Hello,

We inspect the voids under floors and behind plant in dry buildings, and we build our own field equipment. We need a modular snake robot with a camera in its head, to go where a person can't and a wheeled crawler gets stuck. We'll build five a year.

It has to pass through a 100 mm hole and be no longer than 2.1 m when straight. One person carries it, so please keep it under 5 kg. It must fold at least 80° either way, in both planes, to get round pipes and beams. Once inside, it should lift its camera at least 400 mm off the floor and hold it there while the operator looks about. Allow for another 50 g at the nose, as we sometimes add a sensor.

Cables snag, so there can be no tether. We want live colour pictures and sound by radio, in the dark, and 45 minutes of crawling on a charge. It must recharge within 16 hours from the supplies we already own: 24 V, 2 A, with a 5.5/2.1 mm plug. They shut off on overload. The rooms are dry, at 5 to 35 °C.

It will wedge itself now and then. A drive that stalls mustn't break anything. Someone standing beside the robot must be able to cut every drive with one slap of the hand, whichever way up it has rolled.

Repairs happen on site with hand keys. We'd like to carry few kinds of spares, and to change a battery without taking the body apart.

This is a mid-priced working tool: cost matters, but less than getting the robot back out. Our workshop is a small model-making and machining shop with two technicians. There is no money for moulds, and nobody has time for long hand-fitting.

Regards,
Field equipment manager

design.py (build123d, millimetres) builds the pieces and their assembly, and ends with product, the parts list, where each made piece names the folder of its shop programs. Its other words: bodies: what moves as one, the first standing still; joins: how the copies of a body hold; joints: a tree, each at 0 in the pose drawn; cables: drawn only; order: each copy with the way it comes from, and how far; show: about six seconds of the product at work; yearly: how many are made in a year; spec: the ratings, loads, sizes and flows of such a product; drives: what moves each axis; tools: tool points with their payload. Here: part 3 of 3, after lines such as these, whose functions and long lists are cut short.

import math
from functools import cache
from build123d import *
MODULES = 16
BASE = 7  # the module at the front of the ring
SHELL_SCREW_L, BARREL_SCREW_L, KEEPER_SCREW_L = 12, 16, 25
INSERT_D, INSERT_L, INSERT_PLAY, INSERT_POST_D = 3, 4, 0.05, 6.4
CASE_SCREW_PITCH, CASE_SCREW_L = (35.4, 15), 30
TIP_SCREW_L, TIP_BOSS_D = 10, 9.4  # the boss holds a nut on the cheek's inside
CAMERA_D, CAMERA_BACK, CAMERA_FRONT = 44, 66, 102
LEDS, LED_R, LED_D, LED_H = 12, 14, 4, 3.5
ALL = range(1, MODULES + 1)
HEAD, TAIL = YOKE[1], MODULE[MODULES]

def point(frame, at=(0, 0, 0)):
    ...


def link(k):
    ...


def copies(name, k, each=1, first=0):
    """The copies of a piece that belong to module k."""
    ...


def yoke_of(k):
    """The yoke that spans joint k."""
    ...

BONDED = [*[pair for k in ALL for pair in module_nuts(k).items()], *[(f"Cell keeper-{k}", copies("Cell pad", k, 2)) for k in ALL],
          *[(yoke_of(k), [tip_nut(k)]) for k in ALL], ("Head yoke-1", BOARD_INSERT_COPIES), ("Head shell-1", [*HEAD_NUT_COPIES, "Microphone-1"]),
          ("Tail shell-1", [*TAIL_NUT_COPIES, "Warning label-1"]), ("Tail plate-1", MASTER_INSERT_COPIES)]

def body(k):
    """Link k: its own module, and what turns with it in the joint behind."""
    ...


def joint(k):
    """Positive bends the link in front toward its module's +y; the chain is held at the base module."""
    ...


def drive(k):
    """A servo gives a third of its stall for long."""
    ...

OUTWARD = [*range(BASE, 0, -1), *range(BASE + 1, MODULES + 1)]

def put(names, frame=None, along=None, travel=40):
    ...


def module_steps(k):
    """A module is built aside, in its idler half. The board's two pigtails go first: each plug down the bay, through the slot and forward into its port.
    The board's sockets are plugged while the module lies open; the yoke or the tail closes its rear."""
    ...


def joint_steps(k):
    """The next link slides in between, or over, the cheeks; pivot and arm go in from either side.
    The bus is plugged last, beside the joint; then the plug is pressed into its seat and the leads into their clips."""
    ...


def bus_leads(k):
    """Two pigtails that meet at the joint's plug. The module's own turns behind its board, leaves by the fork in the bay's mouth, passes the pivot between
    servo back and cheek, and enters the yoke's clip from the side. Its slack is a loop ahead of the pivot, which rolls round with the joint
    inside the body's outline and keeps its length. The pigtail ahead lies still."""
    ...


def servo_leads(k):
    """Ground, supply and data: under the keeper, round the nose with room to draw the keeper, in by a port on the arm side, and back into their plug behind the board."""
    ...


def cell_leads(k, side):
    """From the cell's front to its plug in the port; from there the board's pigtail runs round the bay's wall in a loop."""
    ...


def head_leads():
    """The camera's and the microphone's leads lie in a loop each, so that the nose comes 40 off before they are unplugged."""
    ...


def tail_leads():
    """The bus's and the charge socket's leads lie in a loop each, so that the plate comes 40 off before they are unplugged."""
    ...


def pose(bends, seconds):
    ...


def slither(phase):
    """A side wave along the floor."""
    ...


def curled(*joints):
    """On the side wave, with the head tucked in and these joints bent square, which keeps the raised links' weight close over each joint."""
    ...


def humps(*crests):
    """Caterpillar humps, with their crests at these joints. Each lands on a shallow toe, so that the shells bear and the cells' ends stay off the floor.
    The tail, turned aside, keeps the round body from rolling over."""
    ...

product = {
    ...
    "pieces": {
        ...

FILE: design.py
        "Case screw": {"bought": f"ISO4762 M2x{CASE_SCREW_L}"},
        "Shell screw": {"bought": f"ISO7380 M3x{SHELL_SCREW_L}"},
        "Shell nut": {"bought": "ISO4032 M3"},
        "Tip screw": {"bought": f"ISO7380 M3x{TIP_SCREW_L}", "finish": "blackened steel"},
        "Board screw": {"bought": "ISO4762 M2x6"},
        "Board insert": {"bought": f"INSERT M2x{INSERT_L}"},
    },
    "bodies": {link(k): body(k) for k in [*range(BASE, -1, -1), *range(BASE + 1, MODULES + 1)]},
    "joins": [*[[f"Bearing outer ring-{k}", yoke_of(k), "press"] for k in ALL], *[[name, host, "glue"] for host, names in BONDED for name in names],
              *[[f"Bus plug-{k}", yoke_of(k), "snap"] for k in ALL], ["Video transmitter-1", "Head board-1", "solder"], ["Radio-1", "Master board-1", "solder"],
              # The camera is sold as one unit, in which a bezel holds the LED board
              ["Camera face-1", "Camera case-1", "press"], *[[led, "Camera face-1", "solder"] for led in copies("Camera LED", 1, LEDS)]],
    "joints": [joint(k) for k in OUTWARD],
    # The controller lifts four modules and the head at most, and raises them curled; longer lengths stay on the floor.
    # It keeps an upright column within 15 degrees of plumb, where every joint needs less than its rated torque.
    "drives": [drive(k) for k in ALL],
    "tools": [{"on": "Camera case-1", "at": point(HEAD, (CAMERA_FRONT, 0, 0)), "payload_kg": 0.05}],
    # Rails: each module has its own 7.4 V (8.5 A) from two cells, each on its own plug; the joint board puts them in series, balances them and fuses them at 10 A.
    #   A load switch there feeds the servo (4 A at stall, the heavy one 8 A, capped at 6 A) by the servo lead, which is crimped to a Micro-Fit plug (8.5 A). Its data wire
    #   takes the commands and returns angle, current and temperature; it has no brake. The board measures the servo's current too, by a shunt
    #   and its amplifier, and switches it off after 1 s of stall.
    #   A regulator gives the board's processor and bus driver 5 V (15 mA).
    # Bus leads carry ground, the RS-485 pair, the run line and the charge line from board to board; a TVS array on the master board clamps the pair.
    #   The first and the last have a sixth core for their module's 7.4 V (0.75 A), from which step-down converters make the head's 5 V
    #   (0.3 A: camera, LEDs, microphone, transmitter) and the master's 3.3 V (0.15 A: radio, processor).
    # Charge: 24 V 2 A at the tail's socket, from a supply that shuts off on overload. Two transistors on the master board block a reversed supply, and cut off a shorted line.
    #   Each joint board has a charger (0.21 A, then 8.4 V, ended by a timer and held off by the cells' thermistors), which only the charge line wakes;
    #   all sixteen take 1.5 A and fill their packs in 14 hours. A cell can also be charged fast at its own plug.
    # Stop and off: the button in the tail's end, which a hand strikes however the body has rolled, feeds the run line. Open, it drops every load switch
    #   and every regulator, and no processor can hold one on; a pack then loses about 0.05 mA. Closed again, the servos stay off until the operator starts them.
    #   The palm button and the operator's stop open the run line by radio. So does half a second without the palm button's signal, or a hung processor
    #   on the master board. Only while set for a void do the servos keep their power when the radio is lost, and the master lowers the column.
    #   The master's own converter is switched by the button itself, not by the run line, so a stop by radio leaves it awake to close the line again.
    "cables": [*[run for k in ALL for run in bus_leads(k) + servo_leads(k) + cell_leads(k, 1) + cell_leads(k, -1)], *head_leads(), *tail_leads()],
    "order": [module_steps(BASE), put([f"@{link(BASE)}"]), *[step for k in OUTWARD for step in joint_steps(k)]],
    "show": [pose({1: 70, 2: -35, 3: -5, 4: 8}, 0.5), pose({1: 60, 2: 30, 3: 10, 4: -8}, 0.6), pose(curled(5, 3), 1.7), pose(curled(5, 4, 3), 0.8),
             pose(curled(4, 3), 1.3), pose(slither(70), 1.2), pose(humps(), 0.6), pose(humps(13), 0.5), pose(humps(5), 0.6), pose(humps(), 0.5)],
    "spec": {"grams": 4740, "volts": 7.4,
             "loads": [{"joint": f"J{k}", "newton_metres": drive(k)["peak"]} for k in (1, 5)]},  # a stalled servo, in each kind of yoke
}
